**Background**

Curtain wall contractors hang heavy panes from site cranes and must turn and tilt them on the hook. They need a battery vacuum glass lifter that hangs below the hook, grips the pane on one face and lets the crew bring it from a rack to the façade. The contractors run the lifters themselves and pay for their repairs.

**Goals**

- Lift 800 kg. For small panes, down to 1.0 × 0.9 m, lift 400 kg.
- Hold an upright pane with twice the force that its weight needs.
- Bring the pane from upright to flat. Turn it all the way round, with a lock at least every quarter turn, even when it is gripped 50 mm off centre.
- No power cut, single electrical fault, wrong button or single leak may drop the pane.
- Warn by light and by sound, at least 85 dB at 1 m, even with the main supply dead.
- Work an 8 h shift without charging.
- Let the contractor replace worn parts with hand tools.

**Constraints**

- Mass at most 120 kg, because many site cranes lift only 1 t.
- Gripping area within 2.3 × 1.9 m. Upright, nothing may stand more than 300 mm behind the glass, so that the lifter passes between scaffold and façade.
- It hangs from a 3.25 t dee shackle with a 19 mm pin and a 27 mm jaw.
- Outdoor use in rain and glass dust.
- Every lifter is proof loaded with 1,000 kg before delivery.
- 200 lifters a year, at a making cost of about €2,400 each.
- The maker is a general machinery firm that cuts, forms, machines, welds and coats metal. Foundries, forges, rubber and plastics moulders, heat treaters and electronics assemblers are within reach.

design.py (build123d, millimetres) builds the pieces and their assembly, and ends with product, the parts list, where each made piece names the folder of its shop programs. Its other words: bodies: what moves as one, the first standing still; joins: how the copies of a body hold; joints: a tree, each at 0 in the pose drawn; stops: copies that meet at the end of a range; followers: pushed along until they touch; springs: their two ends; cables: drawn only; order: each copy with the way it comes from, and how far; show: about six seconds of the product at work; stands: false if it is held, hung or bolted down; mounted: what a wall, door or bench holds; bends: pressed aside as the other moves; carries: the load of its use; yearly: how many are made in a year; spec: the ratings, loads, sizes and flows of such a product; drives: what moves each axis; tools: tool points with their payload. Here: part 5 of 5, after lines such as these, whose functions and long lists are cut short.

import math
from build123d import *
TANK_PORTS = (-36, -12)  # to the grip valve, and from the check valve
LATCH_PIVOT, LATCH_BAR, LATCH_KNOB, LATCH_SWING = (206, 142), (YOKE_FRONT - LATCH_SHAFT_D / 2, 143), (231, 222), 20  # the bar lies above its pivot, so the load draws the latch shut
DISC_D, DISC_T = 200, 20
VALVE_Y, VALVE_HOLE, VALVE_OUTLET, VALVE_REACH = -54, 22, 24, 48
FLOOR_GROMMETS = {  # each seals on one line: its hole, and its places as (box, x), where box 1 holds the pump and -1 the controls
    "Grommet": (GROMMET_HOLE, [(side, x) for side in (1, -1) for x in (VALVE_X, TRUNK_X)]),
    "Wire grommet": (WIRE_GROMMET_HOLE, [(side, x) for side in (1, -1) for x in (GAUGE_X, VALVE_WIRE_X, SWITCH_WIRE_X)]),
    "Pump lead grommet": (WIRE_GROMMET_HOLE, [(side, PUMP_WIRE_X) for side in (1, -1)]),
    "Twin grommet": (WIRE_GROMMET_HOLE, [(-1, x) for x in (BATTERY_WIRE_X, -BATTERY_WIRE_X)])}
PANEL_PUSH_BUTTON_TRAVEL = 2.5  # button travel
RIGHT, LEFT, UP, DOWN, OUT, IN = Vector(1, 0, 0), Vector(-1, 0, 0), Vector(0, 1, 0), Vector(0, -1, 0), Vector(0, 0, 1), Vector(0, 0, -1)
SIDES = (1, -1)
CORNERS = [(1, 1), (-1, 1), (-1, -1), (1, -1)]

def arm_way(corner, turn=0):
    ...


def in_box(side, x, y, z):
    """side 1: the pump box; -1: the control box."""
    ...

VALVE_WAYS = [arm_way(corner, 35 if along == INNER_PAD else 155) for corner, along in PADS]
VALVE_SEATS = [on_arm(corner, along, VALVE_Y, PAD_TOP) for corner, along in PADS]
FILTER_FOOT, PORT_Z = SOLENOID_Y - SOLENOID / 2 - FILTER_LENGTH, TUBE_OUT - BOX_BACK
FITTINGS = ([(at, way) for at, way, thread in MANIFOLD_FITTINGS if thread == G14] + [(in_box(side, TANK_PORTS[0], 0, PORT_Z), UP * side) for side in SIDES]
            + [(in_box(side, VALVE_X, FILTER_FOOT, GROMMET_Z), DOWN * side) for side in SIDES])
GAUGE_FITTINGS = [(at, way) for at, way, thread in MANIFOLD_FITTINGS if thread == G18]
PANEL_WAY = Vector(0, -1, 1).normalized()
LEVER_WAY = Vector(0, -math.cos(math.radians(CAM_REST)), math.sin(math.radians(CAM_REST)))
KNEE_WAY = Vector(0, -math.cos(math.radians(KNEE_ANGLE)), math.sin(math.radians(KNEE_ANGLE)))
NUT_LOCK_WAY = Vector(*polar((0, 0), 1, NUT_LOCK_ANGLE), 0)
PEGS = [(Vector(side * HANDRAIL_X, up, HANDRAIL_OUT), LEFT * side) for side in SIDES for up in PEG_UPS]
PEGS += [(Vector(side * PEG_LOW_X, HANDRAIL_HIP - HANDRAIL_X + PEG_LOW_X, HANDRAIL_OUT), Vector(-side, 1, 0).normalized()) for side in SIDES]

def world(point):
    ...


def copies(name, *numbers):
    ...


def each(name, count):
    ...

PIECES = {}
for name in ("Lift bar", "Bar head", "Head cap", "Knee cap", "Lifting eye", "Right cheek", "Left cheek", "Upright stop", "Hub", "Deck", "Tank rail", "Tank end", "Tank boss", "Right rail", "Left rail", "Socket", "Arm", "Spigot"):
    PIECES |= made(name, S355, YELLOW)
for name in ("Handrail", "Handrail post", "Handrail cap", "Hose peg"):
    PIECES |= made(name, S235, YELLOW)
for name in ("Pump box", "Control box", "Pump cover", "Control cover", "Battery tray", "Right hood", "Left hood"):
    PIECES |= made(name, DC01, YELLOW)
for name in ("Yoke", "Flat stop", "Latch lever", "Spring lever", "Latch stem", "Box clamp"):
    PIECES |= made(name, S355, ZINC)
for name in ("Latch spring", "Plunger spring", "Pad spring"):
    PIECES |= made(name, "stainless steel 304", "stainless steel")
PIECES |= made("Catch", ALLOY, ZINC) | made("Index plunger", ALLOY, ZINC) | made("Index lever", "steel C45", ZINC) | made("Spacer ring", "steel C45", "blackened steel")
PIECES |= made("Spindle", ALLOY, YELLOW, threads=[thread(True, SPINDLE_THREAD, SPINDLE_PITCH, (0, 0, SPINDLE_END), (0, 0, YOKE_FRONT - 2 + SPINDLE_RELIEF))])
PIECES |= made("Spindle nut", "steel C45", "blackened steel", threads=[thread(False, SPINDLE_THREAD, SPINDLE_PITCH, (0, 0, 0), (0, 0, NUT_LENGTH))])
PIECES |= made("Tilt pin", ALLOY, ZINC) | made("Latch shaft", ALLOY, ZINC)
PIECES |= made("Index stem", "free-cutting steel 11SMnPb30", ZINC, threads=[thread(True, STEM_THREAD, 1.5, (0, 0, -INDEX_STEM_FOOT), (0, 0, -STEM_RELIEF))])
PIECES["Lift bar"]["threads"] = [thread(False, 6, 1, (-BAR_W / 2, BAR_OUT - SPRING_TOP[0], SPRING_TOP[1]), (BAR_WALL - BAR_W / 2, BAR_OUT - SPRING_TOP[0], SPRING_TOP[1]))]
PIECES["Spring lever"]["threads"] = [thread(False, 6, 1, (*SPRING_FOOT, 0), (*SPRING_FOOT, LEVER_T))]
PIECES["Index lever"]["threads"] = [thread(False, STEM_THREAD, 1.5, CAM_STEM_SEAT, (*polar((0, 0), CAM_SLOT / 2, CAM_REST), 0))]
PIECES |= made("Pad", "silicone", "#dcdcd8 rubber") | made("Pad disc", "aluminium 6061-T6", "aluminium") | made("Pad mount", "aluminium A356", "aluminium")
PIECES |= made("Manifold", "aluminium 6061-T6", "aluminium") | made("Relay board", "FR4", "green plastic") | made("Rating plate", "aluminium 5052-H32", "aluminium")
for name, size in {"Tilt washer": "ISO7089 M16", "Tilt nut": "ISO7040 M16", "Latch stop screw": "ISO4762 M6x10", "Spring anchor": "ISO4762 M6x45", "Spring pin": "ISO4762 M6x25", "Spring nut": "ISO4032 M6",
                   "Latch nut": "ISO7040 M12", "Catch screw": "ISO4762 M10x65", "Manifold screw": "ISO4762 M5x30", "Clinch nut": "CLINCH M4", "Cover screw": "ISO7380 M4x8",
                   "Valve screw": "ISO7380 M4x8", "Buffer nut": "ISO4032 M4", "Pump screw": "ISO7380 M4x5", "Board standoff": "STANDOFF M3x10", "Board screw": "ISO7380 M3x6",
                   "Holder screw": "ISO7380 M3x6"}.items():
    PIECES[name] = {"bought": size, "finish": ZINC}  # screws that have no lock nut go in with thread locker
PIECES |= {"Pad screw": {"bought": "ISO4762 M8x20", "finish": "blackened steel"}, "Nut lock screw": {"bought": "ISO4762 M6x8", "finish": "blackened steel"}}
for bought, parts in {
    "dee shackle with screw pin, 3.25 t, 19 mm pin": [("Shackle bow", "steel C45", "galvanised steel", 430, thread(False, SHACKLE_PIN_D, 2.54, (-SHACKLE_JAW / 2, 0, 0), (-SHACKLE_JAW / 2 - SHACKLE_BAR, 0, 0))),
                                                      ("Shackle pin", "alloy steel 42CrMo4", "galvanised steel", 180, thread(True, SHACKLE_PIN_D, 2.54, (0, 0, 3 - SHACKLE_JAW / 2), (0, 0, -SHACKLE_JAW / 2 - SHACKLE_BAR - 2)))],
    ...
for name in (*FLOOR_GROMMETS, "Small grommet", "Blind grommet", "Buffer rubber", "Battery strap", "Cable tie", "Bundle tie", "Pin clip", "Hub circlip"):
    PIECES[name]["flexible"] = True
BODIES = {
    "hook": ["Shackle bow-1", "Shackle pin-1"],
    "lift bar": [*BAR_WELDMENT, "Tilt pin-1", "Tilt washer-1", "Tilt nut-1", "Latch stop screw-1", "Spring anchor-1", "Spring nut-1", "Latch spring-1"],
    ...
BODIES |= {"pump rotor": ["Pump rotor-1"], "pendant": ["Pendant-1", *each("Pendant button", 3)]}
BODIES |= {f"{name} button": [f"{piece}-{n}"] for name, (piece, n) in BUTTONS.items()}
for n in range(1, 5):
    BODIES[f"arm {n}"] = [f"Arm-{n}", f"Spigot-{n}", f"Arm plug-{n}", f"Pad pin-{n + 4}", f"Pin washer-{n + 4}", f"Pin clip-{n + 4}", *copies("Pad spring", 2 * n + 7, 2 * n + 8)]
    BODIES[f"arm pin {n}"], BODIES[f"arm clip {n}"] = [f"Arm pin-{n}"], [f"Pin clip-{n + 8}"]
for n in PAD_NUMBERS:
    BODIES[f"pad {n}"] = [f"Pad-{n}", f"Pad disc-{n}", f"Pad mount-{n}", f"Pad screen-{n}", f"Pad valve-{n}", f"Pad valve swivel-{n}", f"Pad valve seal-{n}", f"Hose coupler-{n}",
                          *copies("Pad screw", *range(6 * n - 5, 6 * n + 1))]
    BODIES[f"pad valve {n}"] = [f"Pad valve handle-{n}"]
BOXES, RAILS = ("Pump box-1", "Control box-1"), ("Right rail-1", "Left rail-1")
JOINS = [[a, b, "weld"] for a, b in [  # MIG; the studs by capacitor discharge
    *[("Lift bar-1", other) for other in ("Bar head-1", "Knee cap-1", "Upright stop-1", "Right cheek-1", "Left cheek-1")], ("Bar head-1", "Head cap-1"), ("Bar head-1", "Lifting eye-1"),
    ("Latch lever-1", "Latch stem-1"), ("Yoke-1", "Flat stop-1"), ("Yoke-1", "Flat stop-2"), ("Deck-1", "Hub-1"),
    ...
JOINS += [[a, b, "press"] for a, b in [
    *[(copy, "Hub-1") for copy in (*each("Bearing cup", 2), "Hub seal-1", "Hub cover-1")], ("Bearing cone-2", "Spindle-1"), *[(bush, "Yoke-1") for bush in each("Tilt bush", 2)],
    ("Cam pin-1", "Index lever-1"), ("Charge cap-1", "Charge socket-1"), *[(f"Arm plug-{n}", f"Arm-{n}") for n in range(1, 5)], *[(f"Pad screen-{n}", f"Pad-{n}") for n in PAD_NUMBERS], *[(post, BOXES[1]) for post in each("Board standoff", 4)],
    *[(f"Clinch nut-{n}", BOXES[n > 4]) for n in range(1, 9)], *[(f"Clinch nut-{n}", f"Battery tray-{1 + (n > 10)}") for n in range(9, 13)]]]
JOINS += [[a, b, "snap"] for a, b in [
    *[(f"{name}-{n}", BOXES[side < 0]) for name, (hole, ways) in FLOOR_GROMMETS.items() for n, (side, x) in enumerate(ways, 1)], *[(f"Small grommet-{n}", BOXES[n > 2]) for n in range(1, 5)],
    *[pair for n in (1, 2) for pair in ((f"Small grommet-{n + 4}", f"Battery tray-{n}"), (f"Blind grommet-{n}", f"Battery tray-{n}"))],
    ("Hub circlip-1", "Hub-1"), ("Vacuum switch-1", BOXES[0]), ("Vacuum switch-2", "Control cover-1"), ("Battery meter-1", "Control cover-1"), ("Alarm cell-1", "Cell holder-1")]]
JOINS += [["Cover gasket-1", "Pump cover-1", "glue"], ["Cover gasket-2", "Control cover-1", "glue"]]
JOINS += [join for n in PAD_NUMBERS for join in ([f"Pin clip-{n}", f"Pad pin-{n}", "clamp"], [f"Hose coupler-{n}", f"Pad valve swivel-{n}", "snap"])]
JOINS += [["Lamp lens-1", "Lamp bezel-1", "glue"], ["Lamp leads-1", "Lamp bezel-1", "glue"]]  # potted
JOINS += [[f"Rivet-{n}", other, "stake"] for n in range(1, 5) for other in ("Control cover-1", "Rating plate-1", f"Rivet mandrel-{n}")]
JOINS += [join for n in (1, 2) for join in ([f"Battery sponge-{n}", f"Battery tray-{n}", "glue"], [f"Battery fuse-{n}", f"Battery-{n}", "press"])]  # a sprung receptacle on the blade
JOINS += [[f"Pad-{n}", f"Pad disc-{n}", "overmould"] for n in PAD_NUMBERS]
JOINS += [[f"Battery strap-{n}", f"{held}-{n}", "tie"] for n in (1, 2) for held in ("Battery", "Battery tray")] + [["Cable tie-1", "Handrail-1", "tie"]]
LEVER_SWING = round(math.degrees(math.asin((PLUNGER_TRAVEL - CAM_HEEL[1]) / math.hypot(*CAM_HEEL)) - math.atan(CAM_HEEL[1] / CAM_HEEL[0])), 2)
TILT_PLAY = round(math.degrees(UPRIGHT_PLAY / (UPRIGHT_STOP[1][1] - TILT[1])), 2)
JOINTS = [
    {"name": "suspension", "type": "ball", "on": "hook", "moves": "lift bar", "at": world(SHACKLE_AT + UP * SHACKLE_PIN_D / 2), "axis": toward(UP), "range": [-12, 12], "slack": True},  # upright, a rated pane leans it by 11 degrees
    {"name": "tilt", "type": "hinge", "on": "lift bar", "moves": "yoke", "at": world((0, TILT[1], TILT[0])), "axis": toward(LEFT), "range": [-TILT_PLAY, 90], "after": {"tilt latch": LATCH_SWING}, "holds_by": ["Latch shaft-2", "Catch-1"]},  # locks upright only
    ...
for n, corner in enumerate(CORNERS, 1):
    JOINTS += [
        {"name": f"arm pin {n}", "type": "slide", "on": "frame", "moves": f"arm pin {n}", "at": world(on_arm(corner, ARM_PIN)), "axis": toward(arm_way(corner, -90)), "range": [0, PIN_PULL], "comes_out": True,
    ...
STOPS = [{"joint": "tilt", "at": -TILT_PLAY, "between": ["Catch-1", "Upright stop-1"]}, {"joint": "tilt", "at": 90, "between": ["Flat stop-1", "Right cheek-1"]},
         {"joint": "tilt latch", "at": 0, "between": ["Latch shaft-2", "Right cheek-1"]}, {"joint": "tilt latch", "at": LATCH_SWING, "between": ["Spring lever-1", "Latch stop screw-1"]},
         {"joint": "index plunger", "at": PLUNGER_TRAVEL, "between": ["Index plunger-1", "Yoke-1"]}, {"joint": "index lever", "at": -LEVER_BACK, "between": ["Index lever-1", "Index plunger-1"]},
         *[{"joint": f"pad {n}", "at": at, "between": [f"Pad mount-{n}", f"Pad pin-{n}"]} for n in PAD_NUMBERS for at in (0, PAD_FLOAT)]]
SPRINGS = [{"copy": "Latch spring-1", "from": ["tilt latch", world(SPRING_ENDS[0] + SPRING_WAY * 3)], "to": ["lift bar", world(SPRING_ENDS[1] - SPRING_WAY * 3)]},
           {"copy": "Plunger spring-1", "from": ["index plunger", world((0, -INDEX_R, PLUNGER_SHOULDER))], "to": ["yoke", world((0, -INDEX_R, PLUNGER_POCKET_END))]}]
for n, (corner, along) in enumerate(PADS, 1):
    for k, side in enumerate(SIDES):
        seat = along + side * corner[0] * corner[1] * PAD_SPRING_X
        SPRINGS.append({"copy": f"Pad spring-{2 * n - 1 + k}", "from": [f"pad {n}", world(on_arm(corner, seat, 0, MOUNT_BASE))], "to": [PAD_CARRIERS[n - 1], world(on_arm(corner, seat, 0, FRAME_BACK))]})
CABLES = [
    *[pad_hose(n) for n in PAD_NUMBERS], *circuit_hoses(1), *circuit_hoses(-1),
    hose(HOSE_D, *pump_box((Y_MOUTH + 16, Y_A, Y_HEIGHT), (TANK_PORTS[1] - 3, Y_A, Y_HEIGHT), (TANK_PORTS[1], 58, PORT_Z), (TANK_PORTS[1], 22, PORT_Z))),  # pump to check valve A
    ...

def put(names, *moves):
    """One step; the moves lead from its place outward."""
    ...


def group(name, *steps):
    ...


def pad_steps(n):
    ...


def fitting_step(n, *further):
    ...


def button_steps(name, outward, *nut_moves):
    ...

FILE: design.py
def box_steps(n):
    """The box with its nuts and grommets, its valve and filter, and what its walls carry."""
    side = SIDES[n - 1]
    steps = [put(BOXES[n - 1]), put(copies("Clinch nut", *range(4 * n - 3, 4 * n + 1))[:2], IN * 5, RIGHT * 40, OUT * 40), put(copies("Clinch nut", *range(4 * n - 3, 4 * n + 1))[2:], IN * 5, LEFT * 40, OUT * 40),
             put([f"{name}-{k}" for name, (hole, ways) in FLOOR_GROMMETS.items() for k, way in enumerate(ways, 1) if way[0] == side], DOWN * side * 20),
             put(f"Small grommet-{2 * n - 1}", RIGHT * 20), put(f"Small grommet-{2 * n}", LEFT * 20)]
    if side < 0:
        steps += [put(each("Board standoff", 4), IN * 20), put("Breaker-1", RIGHT * 35, OUT * 80), put("Breaker nut-1", LEFT * 20), *button_steps("enable", LEFT * 45, RIGHT * 45, OUT * 60),
                  put("Sounder-1", DOWN * 30), put("Sounder nut-1", UP * 25, RIGHT * 40, OUT * 130), put(["Charge socket-1", "Charge contacts-1", "Charge cap-1"], DOWN * 30), put("Charge socket nut-1", UP * 25, OUT * 130),
                  put("Cell holder-1", UP * 5, OUT * 90), put(each("Holder screw", 2), DOWN * 15), put("Alarm cell-1", UP * 25, OUT * 90),
                  put(["Lamp bezel-1", "Lamp lens-1", "Lamp leads-1"], LEFT * 50), put("Lamp nut-1", RIGHT * 45, OUT * 60),
                  put(["Gland body-1", "Gland seal-1", "Gland dome-1"], RIGHT * 20), put("Gland nut-1", LEFT * 35, OUT * 130)]
    return [group(f"box {n}", *steps), put(f"@box {n}", UP * side * 18, IN * 180), fitting_step(10 + n, OUT * 100), put(f"Check valve-{n}", UP * side * 30, OUT * 100),
            *[put(f"{piece}-{2 * n - 1 + k}", UP * side * 15.5, inward * 30, OUT * 110) for k, inward in enumerate((RIGHT, LEFT)) for piece in ("Box clamp", "Box nut")],
            group(f"valve set {n}", put([f"Grip valve-{n}", f"Grip valve coil-{n}"]), put([f"Filter head-{n}", f"Filter bowl-{n}"], DOWN * side * 20), fitting_step(12 + n),
                  put(f"Elbow fitting-{n}", UP * side * 20)),
            put(f"@valve set {n}", UP * side * 8, OUT * 150), put(copies("Valve screw", 2 * n - 1, 2 * n), IN * 20)]


def tray_steps(n):
    side = SIDES[n - 1]
    return [put(f"Small grommet-{n + 4}", DOWN * 20), put(f"Blind grommet-{n}", UP * 20), put(f"Battery sponge-{n}", OUT * 80), put(f"Battery-{n}", OUT * 100),
            {"put": [f"Battery strap-{n}"], "in_place": "threaded"}, put(f"Battery fuse-{n}", UP * 9, OUT * 80),
            put(("Right hood-1", "Left hood-1")[n - 1], OUT * 100), put(copies("Cover screw", 2 * n + 7, 2 * n + 8), RIGHT * side * 15, IN * 60), put(copies("Cover screw", *range(3 * n + 10, 3 * n + 13)), OUT * 70)]


ORDER = [
    put("Deck-1"), put("Hub-1", IN * 30), put("Right rail-1", RIGHT * 30), put("Left rail-1", LEFT * 30),
    *[step for n, side in enumerate(SIDES, 1) for step in (
        group(f"tank {n}", put(f"Tank rail-{n}"), *[put(f"Tank end-{k}", RIGHT * sx * 20) for k, (sx, sy) in enumerate(CORNERS, 1) if sy == side],
              *[put(copies(piece, 2 * n - 1, 2 * n), UP * side * 20) for piece in ("Tank boss", "Box stud")]),
        put(f"@tank {n}", UP * side * 30),
        group(f"tray {n}", put(f"Battery tray-{n}"), put(copies("Clinch nut", 2 * n + 7, 2 * n + 8), LEFT * side * 10, OUT * 70)), put(f"@tray {n}", RIGHT * side * 30))],
    *[put(f"Socket-{n}", RIGHT * corner[0] * 30) for n, corner in enumerate(CORNERS, 1)], put(each("Handrail post", 4), OUT * 30),
    group("handrail", put("Handrail-1"), *[put(f"Handrail cap-{n}", Vector(-side, 1, 0) * 10) for n, side in enumerate(SIDES, 1)], *[put(f"Hose peg-{n}", way * 20) for n, (at, way) in enumerate(PEGS, 1)]),
    put("@handrail", OUT * 30),
    put("Hub circlip-1", OUT * 40), put(["Bearing cup-2", "Bearing cone-2"], IN * 50), put("Spindle-1", IN * 180), put("Bearing shim-1", OUT * 140), put(["Bearing cup-1", "Bearing cone-1"], OUT * 140),
    put("Hub seal-1", OUT * 120), put("Spacer ring-1", OUT * 120),
    group("yoke", put("Yoke-1"), put("Flat stop-1", RIGHT * 20), put("Flat stop-2", LEFT * 20), put("Tilt bush-1", RIGHT * 35), put("Tilt bush-2", LEFT * 35), put("Catch-1", OUT * 20), put(each("Catch screw", 2), IN * 85),
          put("Plunger spring-1", IN * 60), put("Index plunger-1", IN * 85), put("Index lever-1", OUT * 30), put("Cam pin-1", RIGHT * 35), put("Index stem-1", LEVER_WAY * 25), put("Ball knob-2", LEVER_WAY * 25)),
    put("@yoke", OUT * 120), put("Spindle nut-1", OUT * 35), put("Nut lock pad-1", NUT_LOCK_WAY * 12, OUT * 30), put("Nut lock screw-1", NUT_LOCK_WAY * 12, OUT * 30), put("Hub cover-1", IN * 20),
    *[step for n in (1, 2) for step in (
        group(f"manifold {n}", put(f"Manifold-{n}"), *[fitting_step(k) for k in range(5 * n - 4, 5 * n + 1)], put(f"Gauge fitting-{n}", GAUGE_FITTINGS[n - 1][1] * 30)),
        put(f"@manifold {n}", IN * 60), put(copies("Manifold screw", 2 * n - 1, 2 * n), IN * 60))],
    *box_steps(1), *box_steps(2),
    group("pump", put(["Vacuum pump-1", "Pump motor-1", "Pump rotor-1"]), put("Y fitting-1", LEFT * 80), *[put([f"Buffer stud-{n}", f"Buffer rubber-{n}", f"Buffer plate-{n}"], IN * 20) for n in range(1, 5)], put(each("Pump screw", 4), OUT * 90)),
    put("@pump", OUT * 150), put(each("Buffer nut", 4), IN * 20), put("Vacuum switch-1", LEFT * 40), put("Relay board-1", OUT * 140), put(each("Board screw", 4), OUT * 140),
    group("pump cover", put("Pump cover-1"), put("Cover gasket-1", IN * 50)), put("@pump cover", OUT * 50),
    group("control panel", put("Control cover-1"), put("Cover gasket-2", IN * 50), put("Rating plate-1", OUT * 10), *[put([f"Rivet-{n}", f"Rivet mandrel-{n}"], OUT * 15) for n in range(1, 5)],
          *[step for name in ("power", "grip", "release") for step in button_steps(name, PANEL_WAY * 45, PANEL_WAY * -45)],
          put("Vacuum switch-2", PANEL_WAY * 40), put("Battery meter-1", PANEL_WAY * 25)),
    put("@control panel", OUT * 90), put(each("Cover screw", 8), OUT * 20),
    *tray_steps(1), *tray_steps(2),
    *[step for n in range(1, 5) for step in pad_steps(n)],
    *[step for n, corner in enumerate(CORNERS, 1) for step in (
        group(f"arm {n}", put(f"Arm-{n}"), put(f"Spigot-{n}", arm_way(corner) * -110), put(f"Arm plug-{n}", arm_way(corner) * 25)),
        put(f"@arm {n}", arm_way(corner) * 135), put(f"Arm pin-{n}", arm_way(corner, -90) * 75), put(f"Pin clip-{n + 8}", arm_way(corner) * 28, OUT * 40))],
    *[step for n in range(5, 9) for step in pad_steps(n)],
    group("lift bar", put("Lift bar-1"), put("Bar head-1", IN * 30), put("Head cap-1", IN * 20), put("Knee cap-1", KNEE_WAY * 20), put("Upright stop-1", IN * 20), put("Right cheek-1", RIGHT * 20), put("Left cheek-1", LEFT * 20),
          put("Lifting eye-1", UP * 80), put("Latch stop screw-1", LEFT * 20), put("Latch shaft-1", RIGHT * 110),
          group("latch lever", put("Latch lever-1"), put("Latch stem-1", RIGHT * 20), put("Latch shaft-2", LEFT * 35), put("Latch nut-2", RIGHT * 25), put("Ball knob-1", RIGHT * 25)),
          put("@latch lever", RIGHT * 110), put("Latch nut-1", RIGHT * 25), put("Spring lever-1", LEFT * 35), put(copies("Latch nut", 3, 4), LEFT * 25),
          put(each("Spring nut", 2), LEFT * 30), put(["Spring anchor-1", "Spring pin-1"], LEFT * 50), put("Latch spring-1", OUT * 40)),
    put("Tilt shim-1", RIGHT * 5, OUT * 70), put("Tilt shim-2", LEFT * 5, OUT * 70),
    put("@lift bar", UP * 22, OUT * 130), put("Tilt pin-1", LEFT * 100, OUT * 80), put("Tilt washer-1", RIGHT * 35, OUT * 80), put("Tilt nut-1", RIGHT * 35, OUT * 80),
    put("Shackle bow-1", UP * 70), put("Shackle pin-1", OUT * 120),
    *[{"put": [tie], "in_place": "tied"} for tie in ("Cable tie-1", "Bundle tie-1")], put(["Pendant-1", *each("Pendant button", 3)], OUT * 100),
]


def move(seconds, **joints):
    return {"move": {name.replace("_", " "): value for name, value in joints.items()}, "seconds": seconds}


RATED_NEWTONS = 800 * 9.81
product = {
    "name": "Electric vacuum glass lifter, eight pads, 800 kg",
    "yearly": 200,
    "pieces": PIECES,
    "bodies": BODIES,
    "joins": JOINS,
    "joints": JOINTS,
    "stops": STOPS,
    "followers": [{"joint": "index plunger", "between": ["Index lever-1", "Yoke-1"], "toward": -1}],
    "springs": SPRINGS,
    "bends": [[f"Pin clip-{n + 8}", f"Arm pin-{n}"] for n in range(1, 5)],
    "cables": CABLES,
    "order": ORDER,
    "show": [move(0.2, power_button=PANEL_PUSH_BUTTON_TRAVEL, grip_button=PANEL_PUSH_BUTTON_TRAVEL), {**move(0.4, grip_button=0, pump=1440), "steady": True},
             move(0.3, index_lever=LEVER_SWING), move(1.3, rotation=180), move(1.2, rotation=0), move(0.2, index_lever=0),
             move(0.1, tilt=-TILT_PLAY), move(0.3, tilt_latch=LATCH_SWING), move(1.3, tilt=90), move(1.1, tilt=-TILT_PLAY), move(0.2, tilt_latch=0), move(0.1, tilt=0),
             move(0.2, enable_button=PANEL_PUSH_BUTTON_TRAVEL, release_button=PANEL_PUSH_BUTTON_TRAVEL), move(0.2, enable_button=0, release_button=0)],
    "stands": False,
    "mounted": ["Shackle bow-1"],
    "drives": [{"joint": "pump", "by": ["Pump motor-1", "Pump rotor-1"], "rated": 0.09, "peak": 0.35, "speed": 18000, "brake": False}],  # the only motor: tilt and rotation are worked by hand
    "tools": [{"on": "Hub-1", "at": world((0, 0, 0)), "payload_kg": 800}],
    "carries": [{"on": each("Pad disc", 8), "newtons": RATED_NEWTONS}],
    "spec": {"grams": 105000,
             "volts": 12, "watts": 48,
             "loads": [{"joint": "tilt", "newton_metres": 1125}, {"joint": "rotation", "newton_metres": 390},  # the rated load upright, and 50 mm off centre
                       {"in": "Tank rail-1", "bar": 0.8}],
             "flows": [{"of": "air", "bar": 0.8, "in": world(VALVE_SEATS[0] + IN * (DISC_T - 2)), "out": world(VALVE_SEATS[0] + OUT * VALVE_OUTLET + VALVE_WAYS[0] * (VALVE_REACH - 3)),
                        "open": {"pad valve 1": 0}, "shut": {"pad valve 1": 90}, "bore": 4},
                       {"of": "air", "bar": 0.8, "in": world(FITTINGS[0][0] + FITTINGS[0][1] * 10), "out": world(FITTINGS[4][0] + FITTINGS[4][1] * 10), "bore": 4},
                       {"of": "air", "bar": 0.8, "in": world(in_box(1, TANK_PORTS[0], 10, PORT_Z)), "out": world(in_box(1, TANK_PORTS[1], 25, PORT_Z)), "bore": 4}]},
}
